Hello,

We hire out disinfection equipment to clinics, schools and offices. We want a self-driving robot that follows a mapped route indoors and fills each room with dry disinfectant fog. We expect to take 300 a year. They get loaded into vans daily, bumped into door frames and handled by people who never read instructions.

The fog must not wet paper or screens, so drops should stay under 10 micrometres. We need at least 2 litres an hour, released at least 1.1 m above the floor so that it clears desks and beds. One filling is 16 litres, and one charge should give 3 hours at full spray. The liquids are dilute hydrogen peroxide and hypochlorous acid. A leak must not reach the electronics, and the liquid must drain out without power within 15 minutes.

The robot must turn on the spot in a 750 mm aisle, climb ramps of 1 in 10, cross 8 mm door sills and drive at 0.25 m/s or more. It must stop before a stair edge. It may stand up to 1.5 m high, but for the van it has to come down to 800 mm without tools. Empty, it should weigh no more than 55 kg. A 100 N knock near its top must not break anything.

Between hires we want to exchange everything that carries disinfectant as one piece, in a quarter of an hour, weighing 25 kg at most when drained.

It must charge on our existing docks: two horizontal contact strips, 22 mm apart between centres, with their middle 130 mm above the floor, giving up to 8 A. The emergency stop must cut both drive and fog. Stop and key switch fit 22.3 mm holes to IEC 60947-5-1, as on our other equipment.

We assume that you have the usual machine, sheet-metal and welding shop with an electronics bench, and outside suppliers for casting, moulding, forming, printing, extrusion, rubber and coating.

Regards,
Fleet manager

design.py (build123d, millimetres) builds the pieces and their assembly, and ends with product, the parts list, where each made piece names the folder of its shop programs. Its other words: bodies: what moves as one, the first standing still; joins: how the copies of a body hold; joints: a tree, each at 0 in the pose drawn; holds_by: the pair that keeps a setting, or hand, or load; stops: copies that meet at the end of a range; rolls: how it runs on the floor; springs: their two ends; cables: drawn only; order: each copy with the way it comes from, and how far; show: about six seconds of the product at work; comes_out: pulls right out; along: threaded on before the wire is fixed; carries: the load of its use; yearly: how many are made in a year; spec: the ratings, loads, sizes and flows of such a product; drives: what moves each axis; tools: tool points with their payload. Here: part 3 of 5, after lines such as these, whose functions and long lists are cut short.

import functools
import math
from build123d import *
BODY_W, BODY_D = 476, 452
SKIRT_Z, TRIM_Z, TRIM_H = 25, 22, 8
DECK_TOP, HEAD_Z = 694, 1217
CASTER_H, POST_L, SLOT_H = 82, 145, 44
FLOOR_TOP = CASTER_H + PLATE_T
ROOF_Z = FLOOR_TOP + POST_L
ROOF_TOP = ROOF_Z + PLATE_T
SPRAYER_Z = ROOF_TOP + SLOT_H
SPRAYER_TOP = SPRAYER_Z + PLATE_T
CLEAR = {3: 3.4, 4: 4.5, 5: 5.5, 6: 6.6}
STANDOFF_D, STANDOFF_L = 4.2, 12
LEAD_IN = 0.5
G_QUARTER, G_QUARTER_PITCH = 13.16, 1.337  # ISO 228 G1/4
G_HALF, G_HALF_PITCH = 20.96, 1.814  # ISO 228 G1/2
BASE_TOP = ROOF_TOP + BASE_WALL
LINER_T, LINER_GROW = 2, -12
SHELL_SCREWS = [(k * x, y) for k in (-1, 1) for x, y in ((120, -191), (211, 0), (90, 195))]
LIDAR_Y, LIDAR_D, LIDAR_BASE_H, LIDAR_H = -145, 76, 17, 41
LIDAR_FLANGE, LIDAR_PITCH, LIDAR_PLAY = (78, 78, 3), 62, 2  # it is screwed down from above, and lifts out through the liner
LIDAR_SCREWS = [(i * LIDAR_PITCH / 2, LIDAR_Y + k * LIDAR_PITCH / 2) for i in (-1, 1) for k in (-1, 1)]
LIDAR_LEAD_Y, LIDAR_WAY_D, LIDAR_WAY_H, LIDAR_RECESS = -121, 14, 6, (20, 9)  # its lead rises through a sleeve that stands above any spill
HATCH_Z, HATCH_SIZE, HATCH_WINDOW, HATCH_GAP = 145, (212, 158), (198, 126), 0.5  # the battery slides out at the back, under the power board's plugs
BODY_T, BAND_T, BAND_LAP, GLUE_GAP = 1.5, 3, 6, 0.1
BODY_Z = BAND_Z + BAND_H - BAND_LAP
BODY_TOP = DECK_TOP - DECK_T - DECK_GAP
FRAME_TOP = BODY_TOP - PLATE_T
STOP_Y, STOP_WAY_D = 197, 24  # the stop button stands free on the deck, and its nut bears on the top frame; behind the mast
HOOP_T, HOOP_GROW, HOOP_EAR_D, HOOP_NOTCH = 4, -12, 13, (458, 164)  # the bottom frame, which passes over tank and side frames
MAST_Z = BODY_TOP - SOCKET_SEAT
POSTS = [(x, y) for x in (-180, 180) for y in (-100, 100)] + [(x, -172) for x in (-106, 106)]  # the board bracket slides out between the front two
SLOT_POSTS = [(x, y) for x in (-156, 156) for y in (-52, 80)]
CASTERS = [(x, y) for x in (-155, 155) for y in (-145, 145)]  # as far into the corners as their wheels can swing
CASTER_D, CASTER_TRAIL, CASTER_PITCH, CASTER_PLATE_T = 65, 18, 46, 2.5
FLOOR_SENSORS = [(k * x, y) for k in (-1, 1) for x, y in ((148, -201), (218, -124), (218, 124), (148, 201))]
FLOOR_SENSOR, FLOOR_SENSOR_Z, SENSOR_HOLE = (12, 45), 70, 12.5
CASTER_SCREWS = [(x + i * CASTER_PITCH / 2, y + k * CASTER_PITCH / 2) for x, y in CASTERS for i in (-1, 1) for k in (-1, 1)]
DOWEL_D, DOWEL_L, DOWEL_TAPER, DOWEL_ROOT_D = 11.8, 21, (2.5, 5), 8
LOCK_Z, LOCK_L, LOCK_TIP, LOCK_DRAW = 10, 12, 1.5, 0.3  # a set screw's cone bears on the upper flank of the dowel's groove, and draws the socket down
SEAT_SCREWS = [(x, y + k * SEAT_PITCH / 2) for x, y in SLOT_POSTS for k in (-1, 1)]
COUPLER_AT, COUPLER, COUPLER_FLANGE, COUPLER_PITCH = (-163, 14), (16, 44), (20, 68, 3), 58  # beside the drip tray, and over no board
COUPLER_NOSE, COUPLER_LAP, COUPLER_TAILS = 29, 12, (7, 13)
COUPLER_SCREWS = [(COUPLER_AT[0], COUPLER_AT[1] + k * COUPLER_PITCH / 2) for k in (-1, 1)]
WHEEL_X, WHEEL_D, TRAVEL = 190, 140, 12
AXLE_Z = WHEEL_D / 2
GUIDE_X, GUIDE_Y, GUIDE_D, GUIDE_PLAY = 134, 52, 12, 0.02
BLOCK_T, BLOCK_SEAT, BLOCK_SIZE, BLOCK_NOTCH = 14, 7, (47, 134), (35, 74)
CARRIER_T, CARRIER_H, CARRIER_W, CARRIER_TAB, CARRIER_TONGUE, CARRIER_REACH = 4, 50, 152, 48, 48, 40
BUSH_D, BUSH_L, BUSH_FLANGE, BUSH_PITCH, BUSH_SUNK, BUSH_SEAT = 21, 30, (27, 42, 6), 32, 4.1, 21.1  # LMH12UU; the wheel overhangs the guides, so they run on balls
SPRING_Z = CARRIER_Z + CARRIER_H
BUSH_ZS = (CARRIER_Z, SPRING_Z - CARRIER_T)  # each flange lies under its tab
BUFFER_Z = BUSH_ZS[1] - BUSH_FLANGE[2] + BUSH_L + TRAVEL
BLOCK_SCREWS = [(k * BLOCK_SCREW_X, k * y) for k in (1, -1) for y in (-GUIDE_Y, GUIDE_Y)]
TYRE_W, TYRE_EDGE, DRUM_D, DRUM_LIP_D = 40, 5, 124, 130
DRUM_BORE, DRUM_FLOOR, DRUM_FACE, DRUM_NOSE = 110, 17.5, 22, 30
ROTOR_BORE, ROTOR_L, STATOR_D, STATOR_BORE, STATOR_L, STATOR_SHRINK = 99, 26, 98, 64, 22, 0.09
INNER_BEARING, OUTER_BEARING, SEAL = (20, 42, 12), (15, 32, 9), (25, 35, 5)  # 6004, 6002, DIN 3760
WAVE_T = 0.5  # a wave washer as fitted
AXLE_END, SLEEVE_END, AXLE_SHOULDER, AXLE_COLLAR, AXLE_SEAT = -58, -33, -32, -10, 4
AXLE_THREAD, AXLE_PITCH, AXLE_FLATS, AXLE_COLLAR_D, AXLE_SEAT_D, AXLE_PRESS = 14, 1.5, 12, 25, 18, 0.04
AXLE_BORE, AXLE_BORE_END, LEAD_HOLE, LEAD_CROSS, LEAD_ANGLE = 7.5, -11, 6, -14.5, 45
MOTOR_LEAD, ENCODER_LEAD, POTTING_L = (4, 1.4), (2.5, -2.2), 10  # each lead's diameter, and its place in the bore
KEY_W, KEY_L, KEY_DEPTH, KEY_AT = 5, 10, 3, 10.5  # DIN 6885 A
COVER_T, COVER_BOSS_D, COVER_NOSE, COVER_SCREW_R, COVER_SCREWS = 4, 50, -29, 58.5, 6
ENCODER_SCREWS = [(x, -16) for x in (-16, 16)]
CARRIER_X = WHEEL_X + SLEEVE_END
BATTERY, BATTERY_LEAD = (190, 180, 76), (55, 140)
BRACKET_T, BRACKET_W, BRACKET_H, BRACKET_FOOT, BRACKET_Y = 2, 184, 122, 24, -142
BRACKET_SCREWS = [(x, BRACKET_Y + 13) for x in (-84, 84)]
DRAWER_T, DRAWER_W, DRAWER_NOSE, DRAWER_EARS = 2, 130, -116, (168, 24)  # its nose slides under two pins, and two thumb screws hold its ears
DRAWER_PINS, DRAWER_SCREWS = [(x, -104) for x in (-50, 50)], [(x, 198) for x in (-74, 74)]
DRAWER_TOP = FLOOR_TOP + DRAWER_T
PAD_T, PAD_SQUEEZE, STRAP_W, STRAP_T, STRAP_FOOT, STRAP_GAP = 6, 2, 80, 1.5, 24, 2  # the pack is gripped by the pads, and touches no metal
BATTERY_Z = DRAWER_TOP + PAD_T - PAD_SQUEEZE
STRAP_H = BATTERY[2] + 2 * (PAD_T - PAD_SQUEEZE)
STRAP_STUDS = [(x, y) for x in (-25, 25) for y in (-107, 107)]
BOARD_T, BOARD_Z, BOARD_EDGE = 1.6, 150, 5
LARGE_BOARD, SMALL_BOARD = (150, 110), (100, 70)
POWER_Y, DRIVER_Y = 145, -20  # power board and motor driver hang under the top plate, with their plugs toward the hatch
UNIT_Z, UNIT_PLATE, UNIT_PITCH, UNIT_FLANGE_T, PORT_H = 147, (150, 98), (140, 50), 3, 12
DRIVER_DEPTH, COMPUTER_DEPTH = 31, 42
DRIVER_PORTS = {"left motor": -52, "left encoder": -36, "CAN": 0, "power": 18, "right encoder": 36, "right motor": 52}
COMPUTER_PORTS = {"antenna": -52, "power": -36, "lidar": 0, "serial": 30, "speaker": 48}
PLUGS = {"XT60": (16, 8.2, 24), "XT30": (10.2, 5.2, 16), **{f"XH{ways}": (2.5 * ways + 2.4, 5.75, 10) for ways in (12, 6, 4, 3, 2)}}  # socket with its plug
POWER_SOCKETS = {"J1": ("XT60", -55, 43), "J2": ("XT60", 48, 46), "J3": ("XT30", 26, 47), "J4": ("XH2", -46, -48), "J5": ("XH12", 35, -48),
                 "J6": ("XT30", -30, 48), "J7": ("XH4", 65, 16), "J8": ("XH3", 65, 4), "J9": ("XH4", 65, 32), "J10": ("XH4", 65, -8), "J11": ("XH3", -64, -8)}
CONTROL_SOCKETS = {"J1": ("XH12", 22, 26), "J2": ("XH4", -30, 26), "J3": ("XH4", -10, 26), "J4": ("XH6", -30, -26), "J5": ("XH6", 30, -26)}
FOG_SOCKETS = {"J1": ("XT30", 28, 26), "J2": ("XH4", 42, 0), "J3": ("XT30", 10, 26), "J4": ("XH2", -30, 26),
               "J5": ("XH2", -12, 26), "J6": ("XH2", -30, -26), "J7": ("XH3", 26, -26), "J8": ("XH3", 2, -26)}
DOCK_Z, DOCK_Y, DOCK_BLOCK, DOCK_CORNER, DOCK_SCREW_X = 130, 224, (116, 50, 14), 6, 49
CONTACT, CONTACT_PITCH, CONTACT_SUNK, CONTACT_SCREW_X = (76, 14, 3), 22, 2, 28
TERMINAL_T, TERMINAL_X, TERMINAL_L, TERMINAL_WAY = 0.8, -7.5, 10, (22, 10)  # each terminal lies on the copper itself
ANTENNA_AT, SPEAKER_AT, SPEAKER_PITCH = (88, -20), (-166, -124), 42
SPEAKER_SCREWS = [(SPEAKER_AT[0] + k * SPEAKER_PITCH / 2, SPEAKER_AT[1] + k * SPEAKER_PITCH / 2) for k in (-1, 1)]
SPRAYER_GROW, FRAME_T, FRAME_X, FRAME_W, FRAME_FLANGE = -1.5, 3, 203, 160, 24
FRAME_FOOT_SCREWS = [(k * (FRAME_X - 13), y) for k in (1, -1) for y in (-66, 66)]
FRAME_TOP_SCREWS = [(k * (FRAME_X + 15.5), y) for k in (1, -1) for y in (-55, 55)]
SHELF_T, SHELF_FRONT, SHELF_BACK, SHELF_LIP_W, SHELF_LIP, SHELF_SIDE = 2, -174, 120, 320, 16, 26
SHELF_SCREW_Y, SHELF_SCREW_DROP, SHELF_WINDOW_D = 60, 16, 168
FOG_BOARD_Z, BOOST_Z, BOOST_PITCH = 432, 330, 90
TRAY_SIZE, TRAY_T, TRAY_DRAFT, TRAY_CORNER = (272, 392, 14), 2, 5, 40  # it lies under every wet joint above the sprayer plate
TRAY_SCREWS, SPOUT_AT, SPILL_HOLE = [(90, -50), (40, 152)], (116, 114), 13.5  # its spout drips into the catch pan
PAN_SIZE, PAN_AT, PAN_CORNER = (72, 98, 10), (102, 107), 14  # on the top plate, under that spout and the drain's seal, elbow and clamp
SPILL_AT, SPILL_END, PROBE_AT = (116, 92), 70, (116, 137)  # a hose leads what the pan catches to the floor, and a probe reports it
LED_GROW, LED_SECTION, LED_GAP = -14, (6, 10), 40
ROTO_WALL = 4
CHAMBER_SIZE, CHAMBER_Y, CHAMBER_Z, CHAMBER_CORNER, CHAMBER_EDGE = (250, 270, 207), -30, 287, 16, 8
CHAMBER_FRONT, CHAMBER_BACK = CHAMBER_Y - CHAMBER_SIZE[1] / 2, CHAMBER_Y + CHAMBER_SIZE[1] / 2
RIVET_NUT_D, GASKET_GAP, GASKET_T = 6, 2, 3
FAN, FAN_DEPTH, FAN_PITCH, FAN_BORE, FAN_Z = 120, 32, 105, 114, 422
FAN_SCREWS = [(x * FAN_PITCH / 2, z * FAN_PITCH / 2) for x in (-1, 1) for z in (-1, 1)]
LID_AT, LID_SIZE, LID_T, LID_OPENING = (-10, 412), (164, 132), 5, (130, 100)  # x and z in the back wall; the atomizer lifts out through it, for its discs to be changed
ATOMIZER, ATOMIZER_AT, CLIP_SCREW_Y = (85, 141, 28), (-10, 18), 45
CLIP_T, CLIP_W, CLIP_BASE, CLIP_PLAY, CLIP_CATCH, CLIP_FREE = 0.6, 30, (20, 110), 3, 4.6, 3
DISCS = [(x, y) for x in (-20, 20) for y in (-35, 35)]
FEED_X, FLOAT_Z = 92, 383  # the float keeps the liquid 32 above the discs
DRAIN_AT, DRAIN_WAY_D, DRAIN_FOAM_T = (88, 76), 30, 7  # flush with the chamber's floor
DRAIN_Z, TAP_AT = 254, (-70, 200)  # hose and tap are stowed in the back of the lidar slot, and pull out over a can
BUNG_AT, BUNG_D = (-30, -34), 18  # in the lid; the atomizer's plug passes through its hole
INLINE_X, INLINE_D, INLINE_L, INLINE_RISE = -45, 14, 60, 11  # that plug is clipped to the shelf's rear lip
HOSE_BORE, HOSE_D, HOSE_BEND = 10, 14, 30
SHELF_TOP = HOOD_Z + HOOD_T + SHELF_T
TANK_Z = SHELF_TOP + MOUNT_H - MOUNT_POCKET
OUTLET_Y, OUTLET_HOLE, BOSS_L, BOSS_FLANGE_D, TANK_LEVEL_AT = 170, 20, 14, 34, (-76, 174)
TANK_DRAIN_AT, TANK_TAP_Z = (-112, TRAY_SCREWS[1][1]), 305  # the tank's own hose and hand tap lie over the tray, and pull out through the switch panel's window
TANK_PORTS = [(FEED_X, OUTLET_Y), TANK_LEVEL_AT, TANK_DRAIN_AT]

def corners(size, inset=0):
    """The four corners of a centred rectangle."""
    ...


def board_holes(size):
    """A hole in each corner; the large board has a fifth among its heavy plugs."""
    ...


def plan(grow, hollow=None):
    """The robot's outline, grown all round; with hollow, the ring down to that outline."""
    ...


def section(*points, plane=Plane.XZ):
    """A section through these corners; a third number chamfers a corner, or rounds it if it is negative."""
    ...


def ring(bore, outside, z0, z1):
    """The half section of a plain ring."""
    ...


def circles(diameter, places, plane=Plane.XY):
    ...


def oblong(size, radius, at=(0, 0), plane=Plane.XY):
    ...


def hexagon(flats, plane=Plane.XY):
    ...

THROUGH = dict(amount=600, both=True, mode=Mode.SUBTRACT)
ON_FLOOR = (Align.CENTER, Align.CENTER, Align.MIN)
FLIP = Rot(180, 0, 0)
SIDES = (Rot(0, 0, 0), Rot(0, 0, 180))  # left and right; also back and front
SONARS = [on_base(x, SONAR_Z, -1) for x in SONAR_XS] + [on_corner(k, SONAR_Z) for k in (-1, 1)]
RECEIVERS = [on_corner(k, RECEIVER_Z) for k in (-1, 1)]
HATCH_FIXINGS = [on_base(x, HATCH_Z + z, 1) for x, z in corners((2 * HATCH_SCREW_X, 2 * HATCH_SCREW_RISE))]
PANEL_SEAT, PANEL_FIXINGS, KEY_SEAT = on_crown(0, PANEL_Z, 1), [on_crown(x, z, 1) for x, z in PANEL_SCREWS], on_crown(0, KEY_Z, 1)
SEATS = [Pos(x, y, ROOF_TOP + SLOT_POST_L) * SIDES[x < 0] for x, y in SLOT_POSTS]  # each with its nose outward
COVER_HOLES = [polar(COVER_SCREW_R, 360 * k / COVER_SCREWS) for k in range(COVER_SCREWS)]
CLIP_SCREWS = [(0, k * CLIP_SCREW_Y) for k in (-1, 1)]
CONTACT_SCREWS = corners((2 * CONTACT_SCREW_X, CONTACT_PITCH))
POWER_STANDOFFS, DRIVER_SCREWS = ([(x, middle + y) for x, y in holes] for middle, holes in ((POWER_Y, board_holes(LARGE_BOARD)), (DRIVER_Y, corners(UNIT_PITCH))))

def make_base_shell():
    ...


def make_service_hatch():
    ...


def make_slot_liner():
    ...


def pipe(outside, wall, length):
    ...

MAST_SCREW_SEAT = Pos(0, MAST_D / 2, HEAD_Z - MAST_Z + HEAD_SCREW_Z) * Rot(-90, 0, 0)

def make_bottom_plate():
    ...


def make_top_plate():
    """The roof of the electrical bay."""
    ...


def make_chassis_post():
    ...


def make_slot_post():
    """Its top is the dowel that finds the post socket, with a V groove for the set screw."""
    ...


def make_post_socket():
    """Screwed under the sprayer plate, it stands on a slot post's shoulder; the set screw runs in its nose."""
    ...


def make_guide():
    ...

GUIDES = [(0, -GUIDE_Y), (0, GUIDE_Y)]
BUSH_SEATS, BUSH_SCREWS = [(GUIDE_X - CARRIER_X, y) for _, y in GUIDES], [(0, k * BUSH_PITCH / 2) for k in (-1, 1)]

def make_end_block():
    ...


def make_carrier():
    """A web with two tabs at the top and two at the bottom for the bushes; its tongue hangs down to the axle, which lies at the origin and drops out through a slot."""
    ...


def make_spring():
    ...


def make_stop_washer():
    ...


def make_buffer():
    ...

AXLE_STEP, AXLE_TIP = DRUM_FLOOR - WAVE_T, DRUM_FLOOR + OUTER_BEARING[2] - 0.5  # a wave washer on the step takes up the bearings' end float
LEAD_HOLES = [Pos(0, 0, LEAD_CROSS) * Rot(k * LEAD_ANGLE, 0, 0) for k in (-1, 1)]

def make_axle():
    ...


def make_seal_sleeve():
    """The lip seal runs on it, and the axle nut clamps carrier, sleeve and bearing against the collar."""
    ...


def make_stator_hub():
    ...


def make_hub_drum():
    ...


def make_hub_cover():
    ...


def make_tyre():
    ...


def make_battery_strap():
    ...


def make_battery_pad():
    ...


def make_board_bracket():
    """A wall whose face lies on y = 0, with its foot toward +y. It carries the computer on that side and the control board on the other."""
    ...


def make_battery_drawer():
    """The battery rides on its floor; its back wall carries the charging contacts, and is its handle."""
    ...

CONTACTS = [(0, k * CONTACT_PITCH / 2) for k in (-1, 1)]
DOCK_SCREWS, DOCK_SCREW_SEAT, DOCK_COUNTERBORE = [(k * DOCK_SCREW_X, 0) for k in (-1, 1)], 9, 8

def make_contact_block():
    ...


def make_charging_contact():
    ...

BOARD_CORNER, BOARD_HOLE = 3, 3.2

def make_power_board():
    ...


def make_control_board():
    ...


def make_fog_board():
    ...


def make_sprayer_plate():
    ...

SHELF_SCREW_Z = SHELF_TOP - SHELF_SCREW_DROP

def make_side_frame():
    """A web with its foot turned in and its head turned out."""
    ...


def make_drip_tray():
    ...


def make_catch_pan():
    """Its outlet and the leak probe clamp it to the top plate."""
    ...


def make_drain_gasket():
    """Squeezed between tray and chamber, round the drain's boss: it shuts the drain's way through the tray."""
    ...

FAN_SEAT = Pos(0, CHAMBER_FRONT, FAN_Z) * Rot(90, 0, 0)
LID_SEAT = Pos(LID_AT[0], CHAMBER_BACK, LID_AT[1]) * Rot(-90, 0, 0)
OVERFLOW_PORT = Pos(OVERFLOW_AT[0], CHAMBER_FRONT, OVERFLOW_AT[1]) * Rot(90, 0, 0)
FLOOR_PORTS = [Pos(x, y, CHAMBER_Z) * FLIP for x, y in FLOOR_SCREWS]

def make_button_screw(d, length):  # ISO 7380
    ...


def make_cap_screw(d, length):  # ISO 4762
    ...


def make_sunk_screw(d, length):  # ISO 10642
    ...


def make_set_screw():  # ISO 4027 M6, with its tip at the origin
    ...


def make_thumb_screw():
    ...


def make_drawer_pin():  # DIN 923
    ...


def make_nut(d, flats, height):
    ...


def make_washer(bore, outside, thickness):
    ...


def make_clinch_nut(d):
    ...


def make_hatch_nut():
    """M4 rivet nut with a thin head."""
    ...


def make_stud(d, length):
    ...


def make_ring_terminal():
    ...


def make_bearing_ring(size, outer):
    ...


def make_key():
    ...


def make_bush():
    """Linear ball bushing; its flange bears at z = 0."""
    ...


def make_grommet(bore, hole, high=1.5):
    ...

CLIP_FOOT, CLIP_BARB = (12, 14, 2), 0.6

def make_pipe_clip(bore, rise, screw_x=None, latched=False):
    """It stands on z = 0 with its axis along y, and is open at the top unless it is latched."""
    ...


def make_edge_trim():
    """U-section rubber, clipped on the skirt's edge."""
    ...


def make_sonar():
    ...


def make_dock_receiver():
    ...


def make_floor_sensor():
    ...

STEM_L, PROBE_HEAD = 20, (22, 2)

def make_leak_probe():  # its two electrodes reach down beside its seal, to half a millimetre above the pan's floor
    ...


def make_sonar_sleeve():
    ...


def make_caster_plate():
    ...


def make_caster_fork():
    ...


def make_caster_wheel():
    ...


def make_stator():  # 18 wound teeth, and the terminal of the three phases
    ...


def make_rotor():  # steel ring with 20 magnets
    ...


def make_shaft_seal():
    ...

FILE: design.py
LEAD_SLEEVE_AT, LEAD_SLEEVE_L = 5, 13


def make_lead_sleeve():  # lines a slanted hole in the axle
    return make_washer(LEAD_HOLE - 1.4, LEAD_HOLE + 0.2, LEAD_SLEEVE_L)


def make_lead_potting():  # seals the axle's bore and holds the leads
    with BuildPart() as potting:
        Cylinder(AXLE_BORE / 2 - 0.02, POTTING_L, align=ON_FLOOR)
        for diameter, y in (MOTOR_LEAD, ENCODER_LEAD):
            extrude(circles(diameter + 0.1, [(0, y)]), **THROUGH)
    return potting.part


def make_encoder_board():  # read head and Hall sensors
    with BuildPart() as board:
        revolve(ring(AXLE_COLLAR_D + 3, STATOR_BORE - 4, AXLE_SEAT - BOARD_T, AXLE_SEAT), Axis.Z)
        split(bisect_by=Plane.XZ.offset(6))
        with Locations((0, -COVER_BOSS_D / 2 + 1, AXLE_COLLAR + 2.8)):
            Box(10, 5, AXLE_SEAT - AXLE_COLLAR - 3, align=ON_FLOOR)
        extrude(circles(BOARD_HOLE, ENCODER_SCREWS), **THROUGH)
    return board.part


def make_battery():
    with BuildPart() as battery:
        Box(*BATTERY, align=ON_FLOOR)
        fillet(battery.edges(), 3)
        with Locations((BATTERY_LEAD[0], BATTERY[1] / 2, BATTERY_LEAD[1] - BATTERY_Z)):
            Box(12, 16, 20)
    return battery.part


def flanged_unit(depth, ports):
    """A finned case on a mounting plate, with a row of plugs along its top edge."""
    with BuildPart() as unit:
        extrude(oblong(UNIT_PLATE, 4), UNIT_FLANGE_T)
        extrude(oblong((UNIT_PLATE[0] - 24, UNIT_PLATE[1]), 3), depth)
        with Locations((0, 0, depth)), GridLocations(10, 0, 11, 1):
            Box(5, UNIT_PLATE[1], 10, mode=Mode.SUBTRACT)
        with Locations(*[(x, (UNIT_PLATE[1] + PORT_H) / 2, depth / 2) for x in ports]):
            Box(12, PORT_H, 9)
        extrude(circles(CLEAR[4], corners(UNIT_PITCH)), **THROUGH)
    return unit.part


def make_motor_driver():
    return flanged_unit(DRIVER_DEPTH, DRIVER_PORTS.values())


def make_computer():
    return flanged_unit(COMPUTER_DEPTH, COMPUTER_PORTS.values())


def make_plug(kind):  # a keyed socket with the lead's plug in it
    wide, deep, high = PLUGS[kind]
    with BuildPart() as plug:
        extrude(section((-wide / 2, -deep / 2), (wide / 2, -deep / 2, deep / 4), (wide / 2, deep / 2, deep / 4), (-wide / 2, deep / 2), plane=Plane.XY), 0.7 * high, dir=(0, 0, 1))
        Box(wide - 2.4, deep - 1.4, high, align=ON_FLOOR)
    return plug.part

def coupler_half(nose, tail):
    """A body that passes through its plate, with a flange that bears at z = 0."""
    with BuildPart() as half:
        extrude(oblong(COUPLER, 2, plane=Plane.XY.offset(-tail)), tail + nose)
        extrude(oblong(COUPLER_FLANGE, 3), COUPLER_FLANGE[2])
        extrude(circles(CLEAR[3], [(0, k * COUPLER_PITCH / 2) for k in (-1, 1)]), **THROUGH)
    return half.part


def make_module_socket():  # the live half; its insert floats 1.5 each way in its flange
    with BuildPart() as half:
        add(coupler_half(COUPLER_NOSE, COUPLER_TAILS[0]))
        chamfer(half.edges().group_by(Axis.Z)[-1], 1.5)
    return half.part


def make_module_plug():  # its shroud goes over the socket
    floor = SLOT_H - COUPLER_NOSE - 0.5
    with BuildPart() as half:
        add(coupler_half(floor, COUPLER_TAILS[1]))
        extrude(oblong([s + 3.6 for s in COUPLER], 3), floor + COUPLER_LAP)
        extrude(oblong([s + 0.4 for s in COUPLER], 2, plane=Plane.XY.offset(floor)), COUPLER_LAP, mode=Mode.SUBTRACT)
    return half.part


def make_atomizer_connector():  # plug and socket, coupled
    r, end = INLINE_D / 2, INLINE_L / 2
    with BuildPart() as connector:
        revolve(section((0, -end), (4, -end), (r, 10 - end), (r, end - 10), (4, end), (0, end)), Axis.Z)
    return connector.part


def make_lidar_base():
    with BuildPart() as base:
        revolve(section((0, 0), (LIDAR_D / 2, 0, 1), (LIDAR_D / 2, LIDAR_BASE_H, 1), (6, LIDAR_BASE_H), (6, LIDAR_BASE_H + 6), (8, LIDAR_BASE_H + 6), (8, LIDAR_BASE_H + 8), (0, LIDAR_BASE_H + 8)), Axis.Z)
        extrude(oblong(LIDAR_FLANGE, 6), LIDAR_FLANGE[2])
        extrude(circles(CLEAR[3], corners((LIDAR_PITCH, LIDAR_PITCH))), **THROUGH)
        extrude(circles(LIDAR_RECESS[0], [(0, LIDAR_LEAD_Y - LIDAR_Y)]), LIDAR_RECESS[1], mode=Mode.SUBTRACT)  # its socket
    return base.part


def make_lidar_head():
    r, low = LIDAR_D / 2 - 2, LIDAR_BASE_H
    with BuildPart() as head:
        revolve(section((6.05, low + 0.05), (10, low + 0.05), (10, low + 1), (r, low + 1), (r, LIDAR_H, -5), (0, LIDAR_H), (0, low + 8.5), (8.5, low + 8.5), (8.5, low + 5.95), (6.05, low + 5.95)), Axis.Z)
        extrude(circles(11, [(x, low + 12) for x in (-12, 12)], Plane.XZ.offset(r - 7)), 10, mode=Mode.SUBTRACT)  # laser and receiver
    return head.part


def make_antenna():
    with BuildPart() as antenna:
        revolve(section((0, -STEM_L), (FLOOR_SENSOR[0] / 2, -STEM_L, LEAD_IN), (FLOOR_SENSOR[0] / 2, 0), (20, 0), (20, 14, -6), (0, 14)), Axis.Z)
    return antenna.part


def make_speaker():
    with BuildPart() as speaker:
        extrude(oblong((52, 52), 5), 2)
        revolve(section((0, 0), (23, 0), (23, 5), (14, 14), (16, 14), (16, 24, 1), (0, 24)), Axis.Z)
        revolve(section((0, 0), (21, 0), (7, 9), (0, 7)), Axis.Z, mode=Mode.SUBTRACT)
        extrude(circles(CLEAR[3], corners((SPEAKER_PITCH, SPEAKER_PITCH))), **THROUGH)
    return speaker.part


def make_light_strip():  # side-emitting, behind the light band
    with BuildPart() as strip:
        extrude(plan(LED_GROW, LED_GROW - LED_SECTION[0]), LED_SECTION[1], dir=(0, 0, 1))
        with Locations((0, BODY_D / 2, 0)):
            Box(LED_GAP, 60, 60, mode=Mode.SUBTRACT)
    return strip.part


BOOST, BOOST_LEAD_Y = (76, 56, 26), 20


def make_boost_converter():
    with BuildPart() as boost:
        extrude(oblong((BOOST_PITCH + 12, 30), 4), 2)
        extrude(oblong(BOOST, 3), BOOST[2])
        with Locations((0, 0, BOOST[2])), GridLocations(8, 0, 8, 1):
            Box(4, BOOST[1], 10, mode=Mode.SUBTRACT)
        extrude(circles(CLEAR[4], [(k * BOOST_PITCH / 2, 0) for k in (-1, 1)]), **THROUGH)
    return boost.part


STOP_DEPTH, KEY_SWITCH_DEPTH, SWITCH_PLUG, SWITCH_SOCKET = 14, 42, (18, 7), (12, 5)


def switch_back(depth):
    """The corners of a switch behind its panel: the socket for its plug, and its thread."""
    r, deep = SWITCH_SOCKET[0] / 2, SWITCH_SOCKET[1]
    return [(0, deep - depth), (r, deep - depth), (r, -depth), (10, -depth, 1), (10, -12), (11, -12), (11, 0)]


def make_stop_button():  # behind the mast
    with BuildPart() as button:
        revolve(section(*switch_back(STOP_DEPTH), (15, 0), (15, 8, 1), (9, 8), (9, 14), (20, 14), (20, 22, -4), (10, 27, -10), (0, 27)), Axis.Z)
    return button.part


def make_switch_plug():  # its lead leaves sideways
    r, nose = SWITCH_PLUG[0] / 2, SWITCH_SOCKET[0] / 2
    with BuildPart() as plug:
        revolve(section((0, -SWITCH_PLUG[1]), (r, -SWITCH_PLUG[1], 1), (r, 0), (nose, 0), (nose, SWITCH_SOCKET[1], LEAD_IN), (0, SWITCH_SOCKET[1])), Axis.Z)
    return plug.part


def make_key_switch():
    with BuildPart() as switch:
        revolve(section(*switch_back(KEY_SWITCH_DEPTH), (14.5, 0), (14.5, 5, 1.5), (9, 5), (9, 8, LEAD_IN), (0, 8)), Axis.Z)
        with Locations((0, 0, 8)):
            Box(2, 9, 12, mode=Mode.SUBTRACT)
    return switch.part


FAN_HUB_D = 46


def make_fan_frame():
    with BuildPart() as frame:
        revolve(ring(FAN_BORE, FAN - 1, 0, FAN_DEPTH), Axis.Z)
        for z in (0, FAN_DEPTH - 4):
            extrude(oblong((FAN, FAN), 6, plane=Plane.XY.offset(z)), 4)
        extrude(circles(9, FAN_SCREWS), FAN_DEPTH)
        extrude(circles(FAN_BORE, [(0, 0)]), **THROUGH)
        extrude(circles(CLEAR[4], FAN_SCREWS), **THROUGH)
        with PolarLocations(0, 2, start_angle=45, angular_range=180):
            Box(FAN_BORE + 2, 5, 3, align=ON_FLOOR)
        revolve(section((0, 0), (FAN_HUB_D / 2, 0), (FAN_HUB_D / 2, 5), (4, 5), (4, 18), (6, 18), (6, 20), (0, 20)), Axis.Z)
    return frame.part


def make_fan_impeller():  # seven blades
    r = FAN_HUB_D / 2
    with BuildPart() as impeller:
        with Locations((0, 0, FAN_DEPTH / 2 + 1)), PolarLocations(36, 7):
            Box(34, 28, 1.6, rotation=(48, 0, 0))
        revolve(section((4.05, 5.05), (8, 5.05), (8, 6), (r, 6), (r, FAN_DEPTH - 3, -4), (0, FAN_DEPTH - 3), (0, 20.5), (6.5, 20.5), (6.5, 17.95), (4.05, 17.95)), Axis.Z)
    return impeller.part


DISC_D, DISC_T, DISC_RING_D, DISC_RING_H = 20, 2, 26, 5
DISC_SEAL_GAP, DISC_SPRING = 1.6, (5, 8)
DISC_Z = ATOMIZER[2] - DISC_RING_H - DISC_T


def make_atomizer():
    with BuildPart() as module:
        extrude(oblong(ATOMIZER, 12), ATOMIZER[2])
        fillet(module.edges().group_by(Axis.Z)[-1], 2)
        extrude(circles(DISC_RING_D, DISCS, Plane.XY.offset(ATOMIZER[2])), -DISC_RING_H, mode=Mode.SUBTRACT)
        extrude(circles(DISC_D + 0.2, DISCS, Plane.XY.offset(DISC_Z - DISC_SEAL_GAP)), ATOMIZER[2], mode=Mode.SUBTRACT)
        extrude(circles(DISC_SPRING[0] + 0.4, DISCS, Plane.XY.offset(DISC_Z)), -DISC_SPRING[1], mode=Mode.SUBTRACT)
        extrude(circles(8.6, CLIP_SCREWS), 11, mode=Mode.SUBTRACT)  # the clip's nuts locate it
    return module.part


def make_piezo_disc():
    with BuildPart() as disc:
        Cylinder(DISC_D / 2, DISC_T, align=ON_FLOOR)
    return disc.part


def make_contact_spring():
    return pipe(DISC_SPRING[0], 0.4, DISC_SPRING[1])


def make_disc_ring():
    with BuildPart() as retainer:
        revolve(section((7.5, 0), (DISC_RING_D / 2, 0), (DISC_RING_D / 2, DISC_RING_H), (9.5, DISC_RING_H)), Axis.Z)
        with Locations((0, 0, DISC_RING_H)):
            Box(DISC_RING_D, 2, 3, mode=Mode.SUBTRACT)
    return retainer.part


WATER_BORE, SEAL_GAP, BARB_L = 6, 1.6, 18
FLOAT_PIVOT, FLOAT_CENTRE, FLOAT_NOSE = (-26, -14), (-72, -33), -24


def barb(start, way=1):
    """The corners of a hose tail that starts at this height."""
    r = HOSE_BORE / 2
    return [(r, start), (r, start + way * (BARB_L - 6)), (r + 0.4, start + way * (BARB_L - 6)), (r - 0.5, start + way * BARB_L), (WATER_BORE / 2, start + way * BARB_L)]


def make_float_valve():  # its axis is y, and it bears on the chamber's inner face at y = 0
    with BuildPart() as valve:
        revolve(section((WATER_BORE / 2, FLOAT_NOSE), (8, FLOAT_NOSE, 2), (8, -6), (16, -6), (16, -SEAL_GAP), (G_HALF / 2, -SEAL_GAP), (G_HALF / 2, 16), *barb(16), plane=Plane.XY), Axis.Y)
        for x in (-7, 4):
            extrude(section((-5, -6), (-20, -6), (FLOAT_PIVOT[0] - 4, -10), (FLOAT_PIVOT[0] - 4, -18), (-20, -18), (-5, -14), plane=Plane.YZ.offset(x)), 3, dir=(1, 0, 0))
        extrude(circles(3, [FLOAT_PIVOT], Plane.YZ), 6, both=True)
    return valve.part


def make_float():  # as it rises, the pad above the pivot shuts the nose
    y, z = FLOAT_PIVOT
    with BuildPart() as arm:
        extrude(section((FLOAT_NOSE, 5), (y - 2, 5), (y - 2, z + 4), FLOAT_CENTRE, (FLOAT_CENTRE[0] + 4, FLOAT_CENTRE[1] - 5), (y + 4, z - 4, -2), (y + 4, z + 3), (FLOAT_NOSE, z + 5), plane=Plane.YZ), 3.9, both=True)
        with Locations((0, *FLOAT_CENTRE)):
            Cylinder(17, 38, rotation=(0, 90, 0))
        fillet(arm.edges().filter_by(GeomType.CIRCLE).group_by(SortBy.LENGTH)[-1], 8)
        extrude(circles(3.1, [FLOAT_PIVOT], Plane.YZ), **THROUGH)
    return arm.part


VALVE_H, VALVE_THREAD, COIL_END = 34, 14, 45


def make_solenoid_valve():
    with BuildPart() as valve:
        revolve(section((WATER_BORE / 2, VALVE_THREAD), (G_QUARTER / 2, VALVE_THREAD, 1), (G_QUARTER / 2, 0), (13, 0), (13, -VALVE_H), *barb(-VALVE_H, -1)), Axis.Z)
        extrude(oblong((26, 28), 5, (0, -VALVE_H / 2), Plane.YZ.offset(8)), COIL_END - 8)
    return valve.part


FITTING_D, ELBOW_NECK, TAP_PLUG_D, TAP_BODY, TAP_SPOUT, TAP_CLIP_AT = 20, 10, 12, (-20, 30), 42, 21
ELBOW_Z = CHAMBER_Z - BOSS_L - SEAL_GAP


def make_drain_elbow():  # it swivels on its thread, and its tail points to +y
    r, low = FITTING_D / 2, DRAIN_Z - ELBOW_Z
    with BuildPart() as elbow:
        revolve(section((0, VALVE_THREAD), (G_QUARTER / 2, VALVE_THREAD, 1), (G_QUARTER / 2, 0), (r, 0), (r, low - 8, 2), (0, low - 8)), Axis.Z)
        revolve(section((WATER_BORE / 2, 0), (HOSE_BORE / 2, 0), *barb(ELBOW_NECK), plane=Plane.XY.offset(low)), Axis((0, 0, low), (0, 1, 0)))
        extrude(circles(WATER_BORE + 2, [(0, 0)], Plane.XY.offset(low - 4)), 50, mode=Mode.SUBTRACT)
        extrude(circles(WATER_BORE, [(0, low)], Plane.XZ), -2 * ELBOW_NECK, mode=Mode.SUBTRACT)
    return elbow.part


TAIL_HEX = (19, 6)


def make_hose_tail():
    with BuildPart() as fitting:
        revolve(section((WATER_BORE / 2, VALVE_THREAD), (G_QUARTER / 2, VALVE_THREAD, 1), (G_QUARTER / 2, -TAIL_HEX[1]), *barb(-TAIL_HEX[1], -1)), Axis.Z)
        extrude(hexagon(TAIL_HEX[0]), -TAIL_HEX[1])
        extrude(circles(WATER_BORE, [(0, 0)]), **THROUGH)
    return fitting.part


def make_drain_tap():  # its axis is y, with the hose tail toward -y
    r, (start, end) = FITTING_D / 2, TAP_BODY
    with BuildPart() as tap:
        revolve(section((WATER_BORE / 2, TAP_SPOUT), (HOSE_BORE / 2, TAP_SPOUT), (HOSE_BORE / 2, end), (r, end, 1), (r, start, 1), *barb(start, -1), plane=Plane.XY), Axis.Y)
        with Locations((0, 0, -10.5)):
            Cylinder(11, 24.5, align=ON_FLOOR)
        with Locations((9, 7, 10), (-7, -9, 10)):  # the lever's stops
            Box(4, 4, 8, align=ON_FLOOR)
        extrude(circles(WATER_BORE, [(0, 0)], Plane.XZ), **THROUGH)
        revolve(section((0, -7), (TAP_PLUG_D / 2, -7), (TAP_PLUG_D / 2, 8), (3.5, 8), (3.5, 14), (0, 14)), Axis.Z, mode=Mode.SUBTRACT)
    return tap.part


def make_tap_lever():
    r = TAP_PLUG_D / 2 - 0.03
    with BuildPart() as lever:
        revolve(section((0, -6.97), (r, -6.97), (r, 7.97), (3.47, 7.97), (3.47, 14.2), (5, 14.2), (5, 19), (0, 19)), Axis.Z)
        with Locations((11, 0, 14.2)):
            Box(22, 10, 4.8, align=ON_FLOOR)
        extrude(circles(WATER_BORE, [(0, 0)], Plane.YZ), **THROUGH)
    return lever.part


def make_tap_clip():  # hangs under the sprayer plate; its axis is y, and it opens toward +x
    r, top = FITTING_D / 2, SPRAYER_Z - DRAIN_Z
    with BuildPart() as clip:
        with BuildSketch(Plane.XZ):
            Circle(r + 1.5)
            with Locations((-4, top)):
                Rectangle(4, top, align=(Align.CENTER, Align.MAX))
                Rectangle(24, 2, align=(Align.CENTER, Align.MAX))
            Circle(r, mode=Mode.SUBTRACT)
            Polygon((0, -r + 1.4), (2 * r, -r - 2), (2 * r, r + 2), (0, r - 1.4), align=None, mode=Mode.SUBTRACT)
        extrude(amount=7, both=True)
    return clip.part


SPILL_THREAD = 14


def make_tray_outlet():
    with BuildPart() as outlet:
        revolve(section((WATER_BORE / 2, 1.5, 1), (FITTING_D / 2, 1.5, 1), (FITTING_D / 2, 0), (G_QUARTER / 2, 0), (G_QUARTER / 2, -SPILL_THREAD), *barb(-SPILL_THREAD, -1)), Axis.Z)
    return outlet.part


LEVEL_THREAD, LEVEL_TAIL = 18, 13


def make_level_switch():  # optical: liquid on its cone works it
    r = G_QUARTER / 2
    with BuildPart() as switch:
        revolve(section((0, -LEVEL_THREAD - 8), (5, -LEVEL_THREAD - 3), (5, -LEVEL_THREAD), (r, -LEVEL_THREAD, 0.8), (r, 0), (5, 0), (5, LEVEL_TAIL, 1), (0, LEVEL_TAIL)), Axis.Z)
        extrude(hexagon(19), 5)
    return switch.part


VALVE_Z, SPOUT_Z, SPILL_Z = TANK_Z - BOSS_L - SEAL_GAP, SPRAYER_TOP + TRAY_T + SEAL_GAP, ROOF_TOP + TRAY_T + SEAL_GAP
TANK_TAP_X = TRAY_SCREWS[1][0] - TAP_CLIP_AT
TANK_HOSE_START, TANK_HOSE_END = VALVE_Z - TAIL_HEX[1] - 1, TANK_TAP_X + TAP_BODY[0] - 1
FEED_START, FEED_END = VALVE_Z - VALVE_H - 1, CHAMBER_BACK - ROTO_WALL + 17
DRAIN_START, DRAIN_END = DRAIN_AT[1] + ELBOW_NECK + 1, TAP_AT[0] - TAP_BODY[0] + 1
SPILL_START = SPILL_Z - SPILL_THREAD - 1


def bent_hose(start, corner, end):
    with BuildPart() as hose:
        with BuildLine() as path:
            FilletPolyline(start, corner, end, radius=HOSE_BEND)
        with BuildSketch(Plane(start, z_dir=Vector(corner) - Vector(start))):
            Circle(HOSE_D / 2)
            Circle(HOSE_BORE / 2, mode=Mode.SUBTRACT)
        sweep(path=path.line)
    return hose.part


def make_feed_hose():
    return bent_hose((0, OUTLET_Y, FEED_START), (0, OUTLET_Y, FLOAT_Z), (0, FEED_END, FLOAT_Z))


def make_drain_hose():
    return bent_hose((DRAIN_AT[0], DRAIN_START, 0), (DRAIN_AT[0], TAP_AT[1], 0), (DRAIN_END, TAP_AT[1], 0))


def make_tank_hose():
    return bent_hose((TANK_DRAIN_AT[0], 0, TANK_HOSE_START), (TANK_DRAIN_AT[0], 0, TANK_TAP_Z), (TANK_HOSE_END, 0, TANK_TAP_Z))


def make_spill_hose():
    return pipe(HOSE_D, (HOSE_D - HOSE_BORE) / 2, SPILL_START - SPILL_END)


def make_hose_clamp():
    with BuildPart() as clamp:
        revolve(ring(HOSE_D - 0.6, HOSE_D + 0.6, -3, 3), Axis.Z)
        with Locations((HOSE_D / 2 + 1.5, 0, 0)):
            Box(3, 4, 6)
    return clamp.part


# ================================================================ Places

WHEELS = [side * Pos(WHEEL_X, 0, AXLE_Z) * Rot(0, 90, 0) for side in SIDES]
GUIDE_PLACES = [side * Pos(GUIDE_X, y) for side in SIDES for _, y in GUIDES]
BLOCKS = [side * Pos(GUIDE_X, 0, z) * turn for side in SIDES for z, turn in ((FLOOR_TOP, Rot(0, 0, 0)), (ROOF_Z, FLIP))]
BUSHES = [place * Pos(0, 0, z) for place in GUIDE_PLACES for z in BUSH_ZS]
LOWER_BUSH_SCREWS, UPPER_BUSH_SCREWS = ([place * Pos(x, y) for place in BUSHES[k::2] for x, y in BUSH_SCREWS] for k in (0, 1))
POWER_AT, DRIVER_AT = (Pos(0, y, z) * Rot(0, 180, 0) for y, z in ((POWER_Y, ROOF_TOP - STANDOFF_L), (DRIVER_Y, ROOF_Z)))
CONTROL_AT, COMPUTER_AT = Pos(0, BRACKET_Y - STANDOFF_L, BOARD_Z) * Rot(90, 0, 0), Plane((0, BRACKET_Y, UNIT_Z), x_dir=(-1, 0, 0), z_dir=(0, 1, 0)).location
FOG_AT, BOOST_AT = (Plane((x, 0, z), x_dir=(0, 1, 0), z_dir=(1, 0, 0)).location for x, z in ((STANDOFF_L - FRAME_X - FRAME_T, FOG_BOARD_Z), (-FRAME_X, BOOST_Z)))
BOARDS = {"Power board": (POWER_AT, LARGE_BOARD, POWER_SOCKETS), "Control board": (CONTROL_AT, SMALL_BOARD, CONTROL_SOCKETS), "Fog board": (FOG_AT, SMALL_BOARD, FOG_SOCKETS)}
BOARD_FIXINGS = [place * Pos(x, y) for place, size, _ in BOARDS.values() for x, y in board_holes(size)]
UNIT_FIXINGS = [place * Pos(x, y) for place in (DRIVER_AT, COMPUTER_AT) for x, y in corners(UNIT_PITCH)]
BOOST_FIXINGS = [BOOST_AT * Pos(k * BOOST_PITCH / 2, 0) for k in (-1, 1)]
SHELF_FIXINGS = [side * Pos(FRAME_X, k * SHELF_SCREW_Y, SHELF_SCREW_Z) * Rot(0, 90, 0) for side in SIDES for k in (-1, 1)]
STOP_AT, KEY_SWITCH_AT = Pos(0, STOP_Y, DECK_TOP), KEY_SEAT * Pos(0, 0, BODY_T)
SWITCH_PLUGS = [STOP_AT * Pos(0, 0, -STOP_DEPTH), KEY_SWITCH_AT * Pos(0, 0, -KEY_SWITCH_DEPTH)]
LOCKS = [seat * Pos(DOWEL_ROOT_D / 2 + LOCK_DRAW, 0, LOCK_Z) * Rot(0, 90, 0) for seat in SEATS]
BUNG_SEAT = LID_SEAT * Pos(*BUNG_AT, GASKET_GAP + LID_T)
INLINE_CLIP = Plane((INLINE_X, SHELF_BACK, SHELF_TOP - SHELF_LIP + CLIP_FOOT[0] / 2), x_dir=(0, 0, 1), z_dir=(0, 1, 0)).location
INLINE_AT = INLINE_CLIP * Pos(0, 0, INLINE_RISE) * Rot(-90, 0, 0)
DOCK_AT = Pos(0, DOCK_Y, DOCK_Z) * Rot(-90, 0, 0)
CONTACT_FACE = DOCK_BLOCK[2] - CONTACT_SUNK + CONTACT[2]
TERMINALS = [DOCK_AT * Pos(x, y, CONTACT_FACE - CONTACT[2]) * FLIP for x, y in CONTACTS]
CONTACT_STACKS = [DOCK_AT * Pos(x, y) * FLIP for x, y in CONTACT_SCREWS] + [place * Pos(0, 0, TERMINAL_T) for place in TERMINALS]
FAN_AT = FAN_SEAT * Pos(0, 0, GASKET_GAP)
POOL_Z = CHAMBER_Z + ROTO_WALL
ATOMIZER_Z = POOL_Z + CLIP_T
DISC_PLACES = [Pos(*ATOMIZER_AT, ATOMIZER_Z) * Pos(x, y, DISC_Z) for x, y in DISCS]
FLOAT_AT = Pos(FEED_X, CHAMBER_BACK - ROTO_WALL, FLOAT_Z)
TAP_PLACE, TANK_TAP_PLACE = Pos(*TAP_AT, DRAIN_Z) * Rot(0, 0, 90), Pos(TANK_TAP_X, TANK_DRAIN_AT[1], TANK_TAP_Z) * Rot(0, 0, -90)
FEED_PORT, TANK_LEVEL_PORT, TANK_DRAIN_PORT = (Pos(x, y, TANK_Z) * FLIP for x, y in TANK_PORTS)
LEVEL_SEATS = [port * Pos(0, 0, BOSS_L + SEAL_GAP) for port in (OVERFLOW_PORT, TANK_LEVEL_PORT)]
CLAMPS = [Pos(FEED_X, OUTLET_Y, FEED_START - 6), Pos(FEED_X, FEED_END + 6, FLOAT_Z) * Rot(90, 0, 0), Pos(DRAIN_AT[0], DRAIN_START + 6, DRAIN_Z) * Rot(90, 0, 0),
          Pos(DRAIN_END + 6, TAP_AT[1], DRAIN_Z) * Rot(0, -90, 0), Pos(*SPILL_AT, SPILL_START - 6),
          Pos(*TANK_DRAIN_AT, TANK_HOSE_START - 6), Pos(TANK_HOSE_END - 6, TANK_DRAIN_AT[1], TANK_TAP_Z) * Rot(0, -90, 0)]
AXLE_WASHER_T, SEALING_WASHER_T = 2.5, 1.5
TRAY_SEAL_TOP = SPRAYER_TOP + TRAY_T + SEALING_WASHER_T
HOOP_TOP = BODY_Z + HOOP_T


def at(places, z):
    return [Pos(x, y, z) for x, y in places]


def plugs(kind):
    """Board and place of every plug of that kind."""
    return [(name, place * Pos(x, y, BOARD_T)) for name, (place, _, sockets) in BOARDS.items() for its, x, y in sockets.values() if its == kind]


def lay(piece, places):
    return [place * piece for place in places]


if __name__ == "__main__":
    button_m3, button_m4, button_m5, button_m6 = make_button_screw(3, 8), make_button_screw(4, 8), make_button_screw(5, 10), make_button_screw(6, 16)
    clinch_m4, clinch_m5, sealing_washer = make_clinch_nut(4), make_clinch_nut(5), make_washer(4.2, 10, SEALING_WASHER_T)
    clinch_m3, locking_m4, flat_seal = make_clinch_nut(3), make_nut(4, 7, 5), make_washer(13.2, 19, 2)
    assembly = Compound(children=[
        Pos(0, 0, CASTER_H) * make_bottom_plate(),  # Bottom plate-1
        *lay(clinch_m5, at(CASTER_SCREWS, FLOOR_TOP)),  # Caster nut
        *lay(make_caster_plate(), at(CASTERS, 0)),  # Caster plate
        *lay(make_caster_fork(), at(CASTERS, 0)),  # Caster fork
        *lay(make_caster_wheel(), [p * Pos(0, CASTER_TRAIL) * Rot(0, 90, 0) for p in at(CASTERS, CASTER_D / 2)]),  # Caster wheel
        *lay(button_m5, [p * FLIP for p in at(CASTER_SCREWS, CASTER_H - CASTER_PLATE_T)]),  # Caster screw
        *lay(make_chassis_post(), at(POSTS, FLOOR_TOP)),  # Chassis post
        *lay(button_m6, [p * FLIP for p in at(POSTS, CASTER_H)] + at(POSTS, ROOF_TOP) + [p * FLIP for p in at(SLOT_POSTS, ROOF_Z)]),  # Post screw
        *lay(make_floor_sensor(), at(FLOOR_SENSORS, FLOOR_SENSOR_Z)),  # Floor sensor
        *lay(make_nut(FLOOR_SENSOR[0], 17, 4), at(FLOOR_SENSORS, FLOOR_TOP) + [p * FLIP for p in at(FLOOR_SENSORS, CASTER_H) + at([ANTENNA_AT, PROBE_AT], ROOF_Z)]),  # Sensor nut

        *lay(make_end_block(), BLOCKS),  # End block
        *lay(make_guide(), [p * Pos(0, 0, FLOOR_TOP + BLOCK_T - BLOCK_SEAT) for p in GUIDE_PLACES]),  # Guide
        *lay(make_sunk_screw(5, 16), [b * Pos(x, y, 0.2) * FLIP for b in BLOCKS for x, y in GUIDES]),  # Guide screw
        *lay(make_button_screw(5, 12), [p * FLIP for p in at(BLOCK_SCREWS, CASTER_H)] + at(BLOCK_SCREWS, ROOF_TOP)),  # Block screw
        *lay(make_carrier(), [side * Pos(CARRIER_X, 0, AXLE_Z) for side in SIDES]),  # Carrier
        *lay(make_bush(), BUSHES),  # Guide bush
        *lay(make_cap_screw(4, 6), [p * Pos(0, 0, BUSH_SUNK - BUSH_FLANGE[2]) * FLIP for p in UPPER_BUSH_SCREWS]),  # Upper bush screw
        *lay(make_cap_screw(4, 12), [p * Pos(0, 0, BUSH_SUNK - BUSH_FLANGE[2]) * FLIP for p in LOWER_BUSH_SCREWS]),  # Lower bush screw
        *lay(locking_m4, [p * Pos(0, 0, CARRIER_T) for p in LOWER_BUSH_SCREWS]),  # Bush nut
        *lay(make_spring(), [p * Pos(0, 0, SPRING_Z) for p in GUIDE_PLACES]),  # Spring
        *lay(make_stop_washer(), [p * Pos(0, 0, FLOOR_TOP + BLOCK_T) for p in GUIDE_PLACES]),  # Stop washer
        *lay(make_buffer(), [p * Pos(0, 0, BUFFER_Z) for p in GUIDE_PLACES]),  # Buffer

        *lay(make_axle(), WHEELS),  # Axle
        *lay(make_key(), [w * Pos(AXLE_SEAT_D / 2 - KEY_DEPTH, 0, KEY_AT) for w in WHEELS]),  # Key
        *lay(make_lead_sleeve(), [w * hole * Pos(0, 0, LEAD_SLEEVE_AT) for w in WHEELS for hole in LEAD_HOLES]),  # Lead sleeve
        *lay(make_lead_potting(), [w * Pos(0, 0, AXLE_END + LEAD_IN) for w in WHEELS]),  # Lead potting
        *lay(make_stator_hub(), WHEELS),  # Stator hub
        *lay(make_stator(), WHEELS),  # Motor stator
        *lay(make_encoder_board(), WHEELS),  # Encoder board
        *lay(button_m3, [w * p * FLIP for w in WHEELS for p in at(ENCODER_SCREWS, AXLE_SEAT - BOARD_T)]),  # Encoder screw
        *lay(make_bearing_ring(INNER_BEARING, False), [w * Pos(0, 0, AXLE_COLLAR - INNER_BEARING[2]) for w in WHEELS]),  # Cover bearing inner ring
        *lay(make_bearing_ring(INNER_BEARING, True), [w * Pos(0, 0, AXLE_COLLAR - INNER_BEARING[2]) for w in WHEELS]),  # Cover bearing outer ring
        *lay(make_bearing_ring(OUTER_BEARING, False), [w * Pos(0, 0, DRUM_FLOOR) for w in WHEELS]),  # Drum bearing inner ring
        *lay(make_bearing_ring(OUTER_BEARING, True), [w * Pos(0, 0, DRUM_FLOOR) for w in WHEELS]),  # Drum bearing outer ring
        *lay(make_washer(OUTER_BEARING[0] + 0.2, OUTER_BEARING[0] + 5, WAVE_T), [w * Pos(0, 0, AXLE_STEP) for w in WHEELS]),  # Bearing washer
        *lay(make_hub_drum(), WHEELS),  # Hub drum
        *lay(make_rotor(), WHEELS),  # Motor rotor
        *lay(make_tyre(), WHEELS),  # Tyre
        *lay(make_hub_cover(), WHEELS),  # Hub cover
        *lay(make_seal_sleeve(), WHEELS),  # Seal sleeve
        *lay(make_shaft_seal(), [w * Pos(0, 0, COVER_NOSE + LEAD_IN) for w in WHEELS]),  # Shaft seal
        *lay(make_washer(INNER_BEARING[1] + 1, COVER_BOSS_D, 2), [w * Pos(0, 0, AXLE_COLLAR) for w in WHEELS]),  # Encoder ring

        *lay(make_button_screw(3, 10), [w * p * FLIP for w in WHEELS for p in at(COVER_HOLES, -TYRE_W / 2 - COVER_T)]),  # Cover screw
        *lay(make_washer(15, 28, AXLE_WASHER_T), [w * Pos(0, 0, SLEEVE_END - CARRIER_T) * FLIP for w in WHEELS]),  # Axle washer
        *lay(make_nut(AXLE_THREAD, 21, 17), [w * Pos(0, 0, SLEEVE_END - CARRIER_T - AXLE_WASHER_T) * FLIP for w in WHEELS]),  # Axle nut

        *lay(make_drawer_pin(), at(DRAWER_PINS, FLOOR_TOP)),  # Drawer pin
        *lay(clinch_m4, [p * FLIP for p in at(DRAWER_SCREWS, CASTER_H)]),  # Drawer nut
        Pos(0, 0, FLOOR_TOP) * make_battery_drawer(),  # Battery drawer-1
        *lay(make_thumb_screw(), at(DRAWER_SCREWS, DRAWER_TOP) + [Pos(0, 0, MAST_Z) * MAST_SCREW_SEAT]),  # Thumb screw
        *lay(make_battery_pad(), [Pos(0, 0, DRAWER_TOP), Pos(0, 0, DRAWER_TOP + STRAP_H - PAD_T)]),  # Battery pad
        Pos(0, 0, BATTERY_Z) * make_battery(),  # Battery-1
        Pos(0, 0, DRAWER_TOP) * make_battery_strap(),  # Battery strap-1
        *lay(make_stud(4, 10), at(STRAP_STUDS, FLOOR_TOP)),  # Strap stud
        *lay(locking_m4, at(STRAP_STUDS, DRAWER_TOP + STRAP_T)),  # Strap nut
        Pos(0, BRACKET_Y, FLOOR_TOP) * make_board_bracket(),  # Board bracket-1
        *lay(clinch_m4, at(BRACKET_SCREWS, FLOOR_TOP + BRACKET_T)),  # Bracket nut
        *lay(button_m4, [p * FLIP for p in at(BRACKET_SCREWS, CASTER_H)]),  # Bracket screw
        *lay(clinch_m4, at(DRIVER_SCREWS, ROOF_TOP) + [p * Pos(0, 0, -BRACKET_T) * FLIP for p in UNIT_FIXINGS[4:]]),  # Unit nut
        DRIVER_AT * make_motor_driver(),  # Motor driver-1
        COMPUTER_AT * make_computer(),  # Computer-1
        *lay(button_m4, [p * Pos(0, 0, UNIT_FLANGE_T) for p in UNIT_FIXINGS]),  # Unit screw
        *lay(make_washer(3, STANDOFF_D, STANDOFF_L), [p * Pos(0, 0, -STANDOFF_L) for p in BOARD_FIXINGS]),  # Standoff
        POWER_AT * make_power_board(),  # Power board-1
        CONTROL_AT * make_control_board(),  # Control board-1
        FOG_AT * make_fog_board(),  # Fog board-1
        *lay(button_m3, [p * Pos(0, 0, BOARD_T) for p in BOARD_FIXINGS]),  # Board screw
        *lay(make_plug("XT60"), [p for _, p in plugs("XT60")]),  # XT60 connector
        *lay(make_plug("XT30"), [p for _, p in plugs("XT30")]),  # XT30 connector
        *lay(make_plug("XH12"), [p for _, p in plugs("XH12")]),  # XH12 connector
        *lay(make_plug("XH6"), [p for _, p in plugs("XH6")]),  # XH6 connector
        *lay(make_plug("XH4"), [p for _, p in plugs("XH4")]),  # XH4 connector
        *lay(make_plug("XH3"), [p for _, p in plugs("XH3")]),  # XH3 connector
        *lay(make_plug("XH2"), [p for _, p in plugs("XH2")]),  # XH2 connector
        *lay(clinch_m4, [DOCK_AT * p * FLIP for p in at(DOCK_SCREWS, -DRAWER_T)]),  # Dock nut
        DOCK_AT * make_contact_block(),  # Contact block-1
        *lay(make_charging_contact(), [DOCK_AT * p for p in at(CONTACTS, CONTACT_FACE - CONTACT[2])]),  # Charging contact
        *lay(make_sunk_screw(3, 20), [DOCK_AT * p for p in at(CONTACT_SCREWS, CONTACT_FACE)]),  # Contact screw
        *lay(make_sunk_screw(3, 8), [DOCK_AT * p for p in at(CONTACTS, CONTACT_FACE)]),  # Terminal screw
        *lay(make_ring_terminal(), TERMINALS),  # Ring terminal
        *lay(make_washer(3.2, 7, WAVE_T), CONTACT_STACKS),  # Contact washer
        *lay(make_nut(3, 5.5, 2.4), [p * Pos(0, 0, WAVE_T) for p in CONTACT_STACKS]),  # Contact nut
        *lay(make_cap_screw(4, 16), [DOCK_AT * p for p in at(DOCK_SCREWS, DOCK_SCREW_SEAT)]),  # Dock screw

        Pos(0, 0, ROOF_Z) * make_top_plate(),  # Top plate-1
        *lay(clinch_m4, [p * FLIP for p in at(SHELL_SCREWS, ROOF_Z)]),  # Shell nut
        *lay(make_slot_post(), at(SLOT_POSTS, ROOF_TOP)),  # Slot post
        Pos(0, LIDAR_Y, ROOF_TOP) * make_lidar_base(),  # Lidar base-1
        Pos(0, LIDAR_Y, ROOF_TOP) * make_lidar_head(),  # Lidar head-1
        *lay(clinch_m3, [p * FLIP for p in at(LIDAR_SCREWS, ROOF_Z)]),  # Lidar nut
        *lay(button_m3, at(LIDAR_SCREWS, ROOF_TOP + LIDAR_FLANGE[2])),  # Lidar screw
        Pos(0, LIDAR_LEAD_Y, ROOF_Z) * make_grommet(LIDAR_WAY_D - 4, LIDAR_WAY_D, LIDAR_WAY_H),  # Cable grommet-1
        Pos(*ANTENNA_AT, ROOF_TOP + SEAL_GAP) * make_antenna(),  # Antenna-1
        *lay(make_washer(12, 16, 2), [Pos(*ANTENNA_AT, ROOF_TOP), Pos(*PROBE_AT, ROOF_TOP + TRAY_T)]),  # Stem seal
        Pos(*PAN_AT, ROOF_TOP) * make_catch_pan(),  # Catch pan-1
        Pos(*PROBE_AT, SPILL_Z) * make_leak_probe(),  # Leak probe-1
        Pos(*COUPLER_AT, ROOF_TOP) * make_module_socket(),  # Module socket-1
        Pos(*COUPLER_AT, SPRAYER_Z) * FLIP * make_module_plug(),  # Module plug-1
        *lay(clinch_m3, [p * FLIP for p in at(COUPLER_SCREWS, ROOF_Z)] + at(COUPLER_SCREWS, SPRAYER_TOP)),  # Coupler nut
        *lay(button_m3, at(COUPLER_SCREWS, ROOF_TOP + COUPLER_FLANGE[2]) + [p * FLIP for p in at(COUPLER_SCREWS, SPRAYER_Z - COUPLER_FLANGE[2])]),  # Coupler screw
        Location() * make_base_shell(),  # Base shell-1
        Pos(0, 0, TRIM_Z) * make_edge_trim(),  # Edge trim-1
        *lay(make_sonar_sleeve(), SONARS + RECEIVERS),  # Sonar sleeve
        *lay(make_sonar(), SONARS),  # Sonar
        *lay(make_dock_receiver(), RECEIVERS),  # Dock receiver
        Pos(0, 0, BASE_TOP) * make_slot_liner(),  # Slot liner-1
        *lay(make_button_screw(4, 12), at(SHELL_SCREWS, BASE_TOP + LINER_T)),  # Shell screw
        *lay(make_hatch_nut(), HATCH_FIXINGS),  # Hatch nut
        Location() * make_service_hatch(),  # Service hatch-1
        *lay(make_button_screw(4, 10), [p * Pos(0, 0, HATCH_GAP + BODY_T) for p in HATCH_FIXINGS]),  # Hatch screw

        Pos(0, 0, SPRAYER_Z) * make_sprayer_plate(),  # Sprayer plate-1
        *lay(make_post_socket(), SEATS),  # Post socket
        *lay(make_button_screw(5, 12), at(SEAT_SCREWS, SPRAYER_TOP)),  # Seat screw
        *lay(make_set_screw(), LOCKS),  # Set screw
        Pos(0, 0, SPRAYER_TOP) * make_light_strip(),  # Light strip-1
        Pos(*SPEAKER_AT, SPRAYER_TOP) * make_speaker(),  # Speaker-1
        *lay(make_stud(3, 10), at(SPEAKER_SCREWS, SPRAYER_Z)),  # Speaker stud
        *lay(make_nut(3, 5.5, 4), at(SPEAKER_SCREWS, SPRAYER_TOP + 2)),  # Speaker nut
        Pos(0, 0, SPRAYER_TOP) * make_drip_tray(),  # Drip tray-1
        *lay(sealing_washer, at(TRAY_SCREWS, SPRAYER_TOP + TRAY_T) + FLOOR_PORTS),  # Sealing washer
        *lay(clinch_m4, [p * FLIP for p in at(TRAY_SCREWS, SPRAYER_Z)]),  # Tray nut
        Pos(*TRAY_SCREWS[1], TRAY_SEAL_TOP) * Rot(0, 0, 90) * make_pipe_clip(FITTING_D, TANK_TAP_Z - TRAY_SEAL_TOP, 0),  # Tank tap clip-1
        *lay(make_button_screw(4, 12), [Pos(*TRAY_SCREWS[0], TRAY_SEAL_TOP), Pos(*TRAY_SCREWS[1], TRAY_SEAL_TOP + CLIP_FOOT[2])]),  # Tray screw
        *lay(make_tray_outlet(), [Pos(*SPOUT_AT, SPOUT_Z), Pos(*SPILL_AT, SPILL_Z)]),  # Tray outlet
        *lay(make_nut(G_QUARTER, 17, 5), [Pos(*SPOUT_AT, SPRAYER_Z) * FLIP, Pos(*SPILL_AT, ROOF_Z) * FLIP]),  # Outlet nut
        Pos(*SPILL_AT, SPILL_END) * make_spill_hose(),  # Spill hose-1
        Pos(*DRAIN_AT, SPRAYER_TOP + TRAY_T) * make_drain_gasket(),  # Drain gasket-1
        *lay(make_side_frame(), [side * Pos(FRAME_X, 0, SPRAYER_TOP) for side in SIDES]),  # Side frame
        *lay(clinch_m5, [p * FLIP for p in at(FRAME_FOOT_SCREWS, SPRAYER_Z)]),  # Foot nut
        *lay(clinch_m5, [p * FLIP for p in at(FRAME_TOP_SCREWS, FRAME_TOP - FRAME_T)]),  # Head nut
        *lay(clinch_m5, [p * Pos(0, 0, -SHELF_T) * FLIP for p in SHELF_FIXINGS]),  # Shelf nut
        *lay(button_m5, at(FRAME_FOOT_SCREWS, SPRAYER_TOP + FRAME_T) + [p * Pos(0, 0, FRAME_T) for p in SHELF_FIXINGS] + at(FRAME_TOP_SCREWS, BODY_TOP)),  # Frame screw
        BOOST_AT * make_boost_converter(),  # Boost converter-1
        *lay(clinch_m4, [p * Pos(0, 0, -FRAME_T) * FLIP for p in BOOST_FIXINGS]),  # Boost nut
        *lay(button_m4, [p * Pos(0, 0, 2) for p in BOOST_FIXINGS]),  # Boost screw
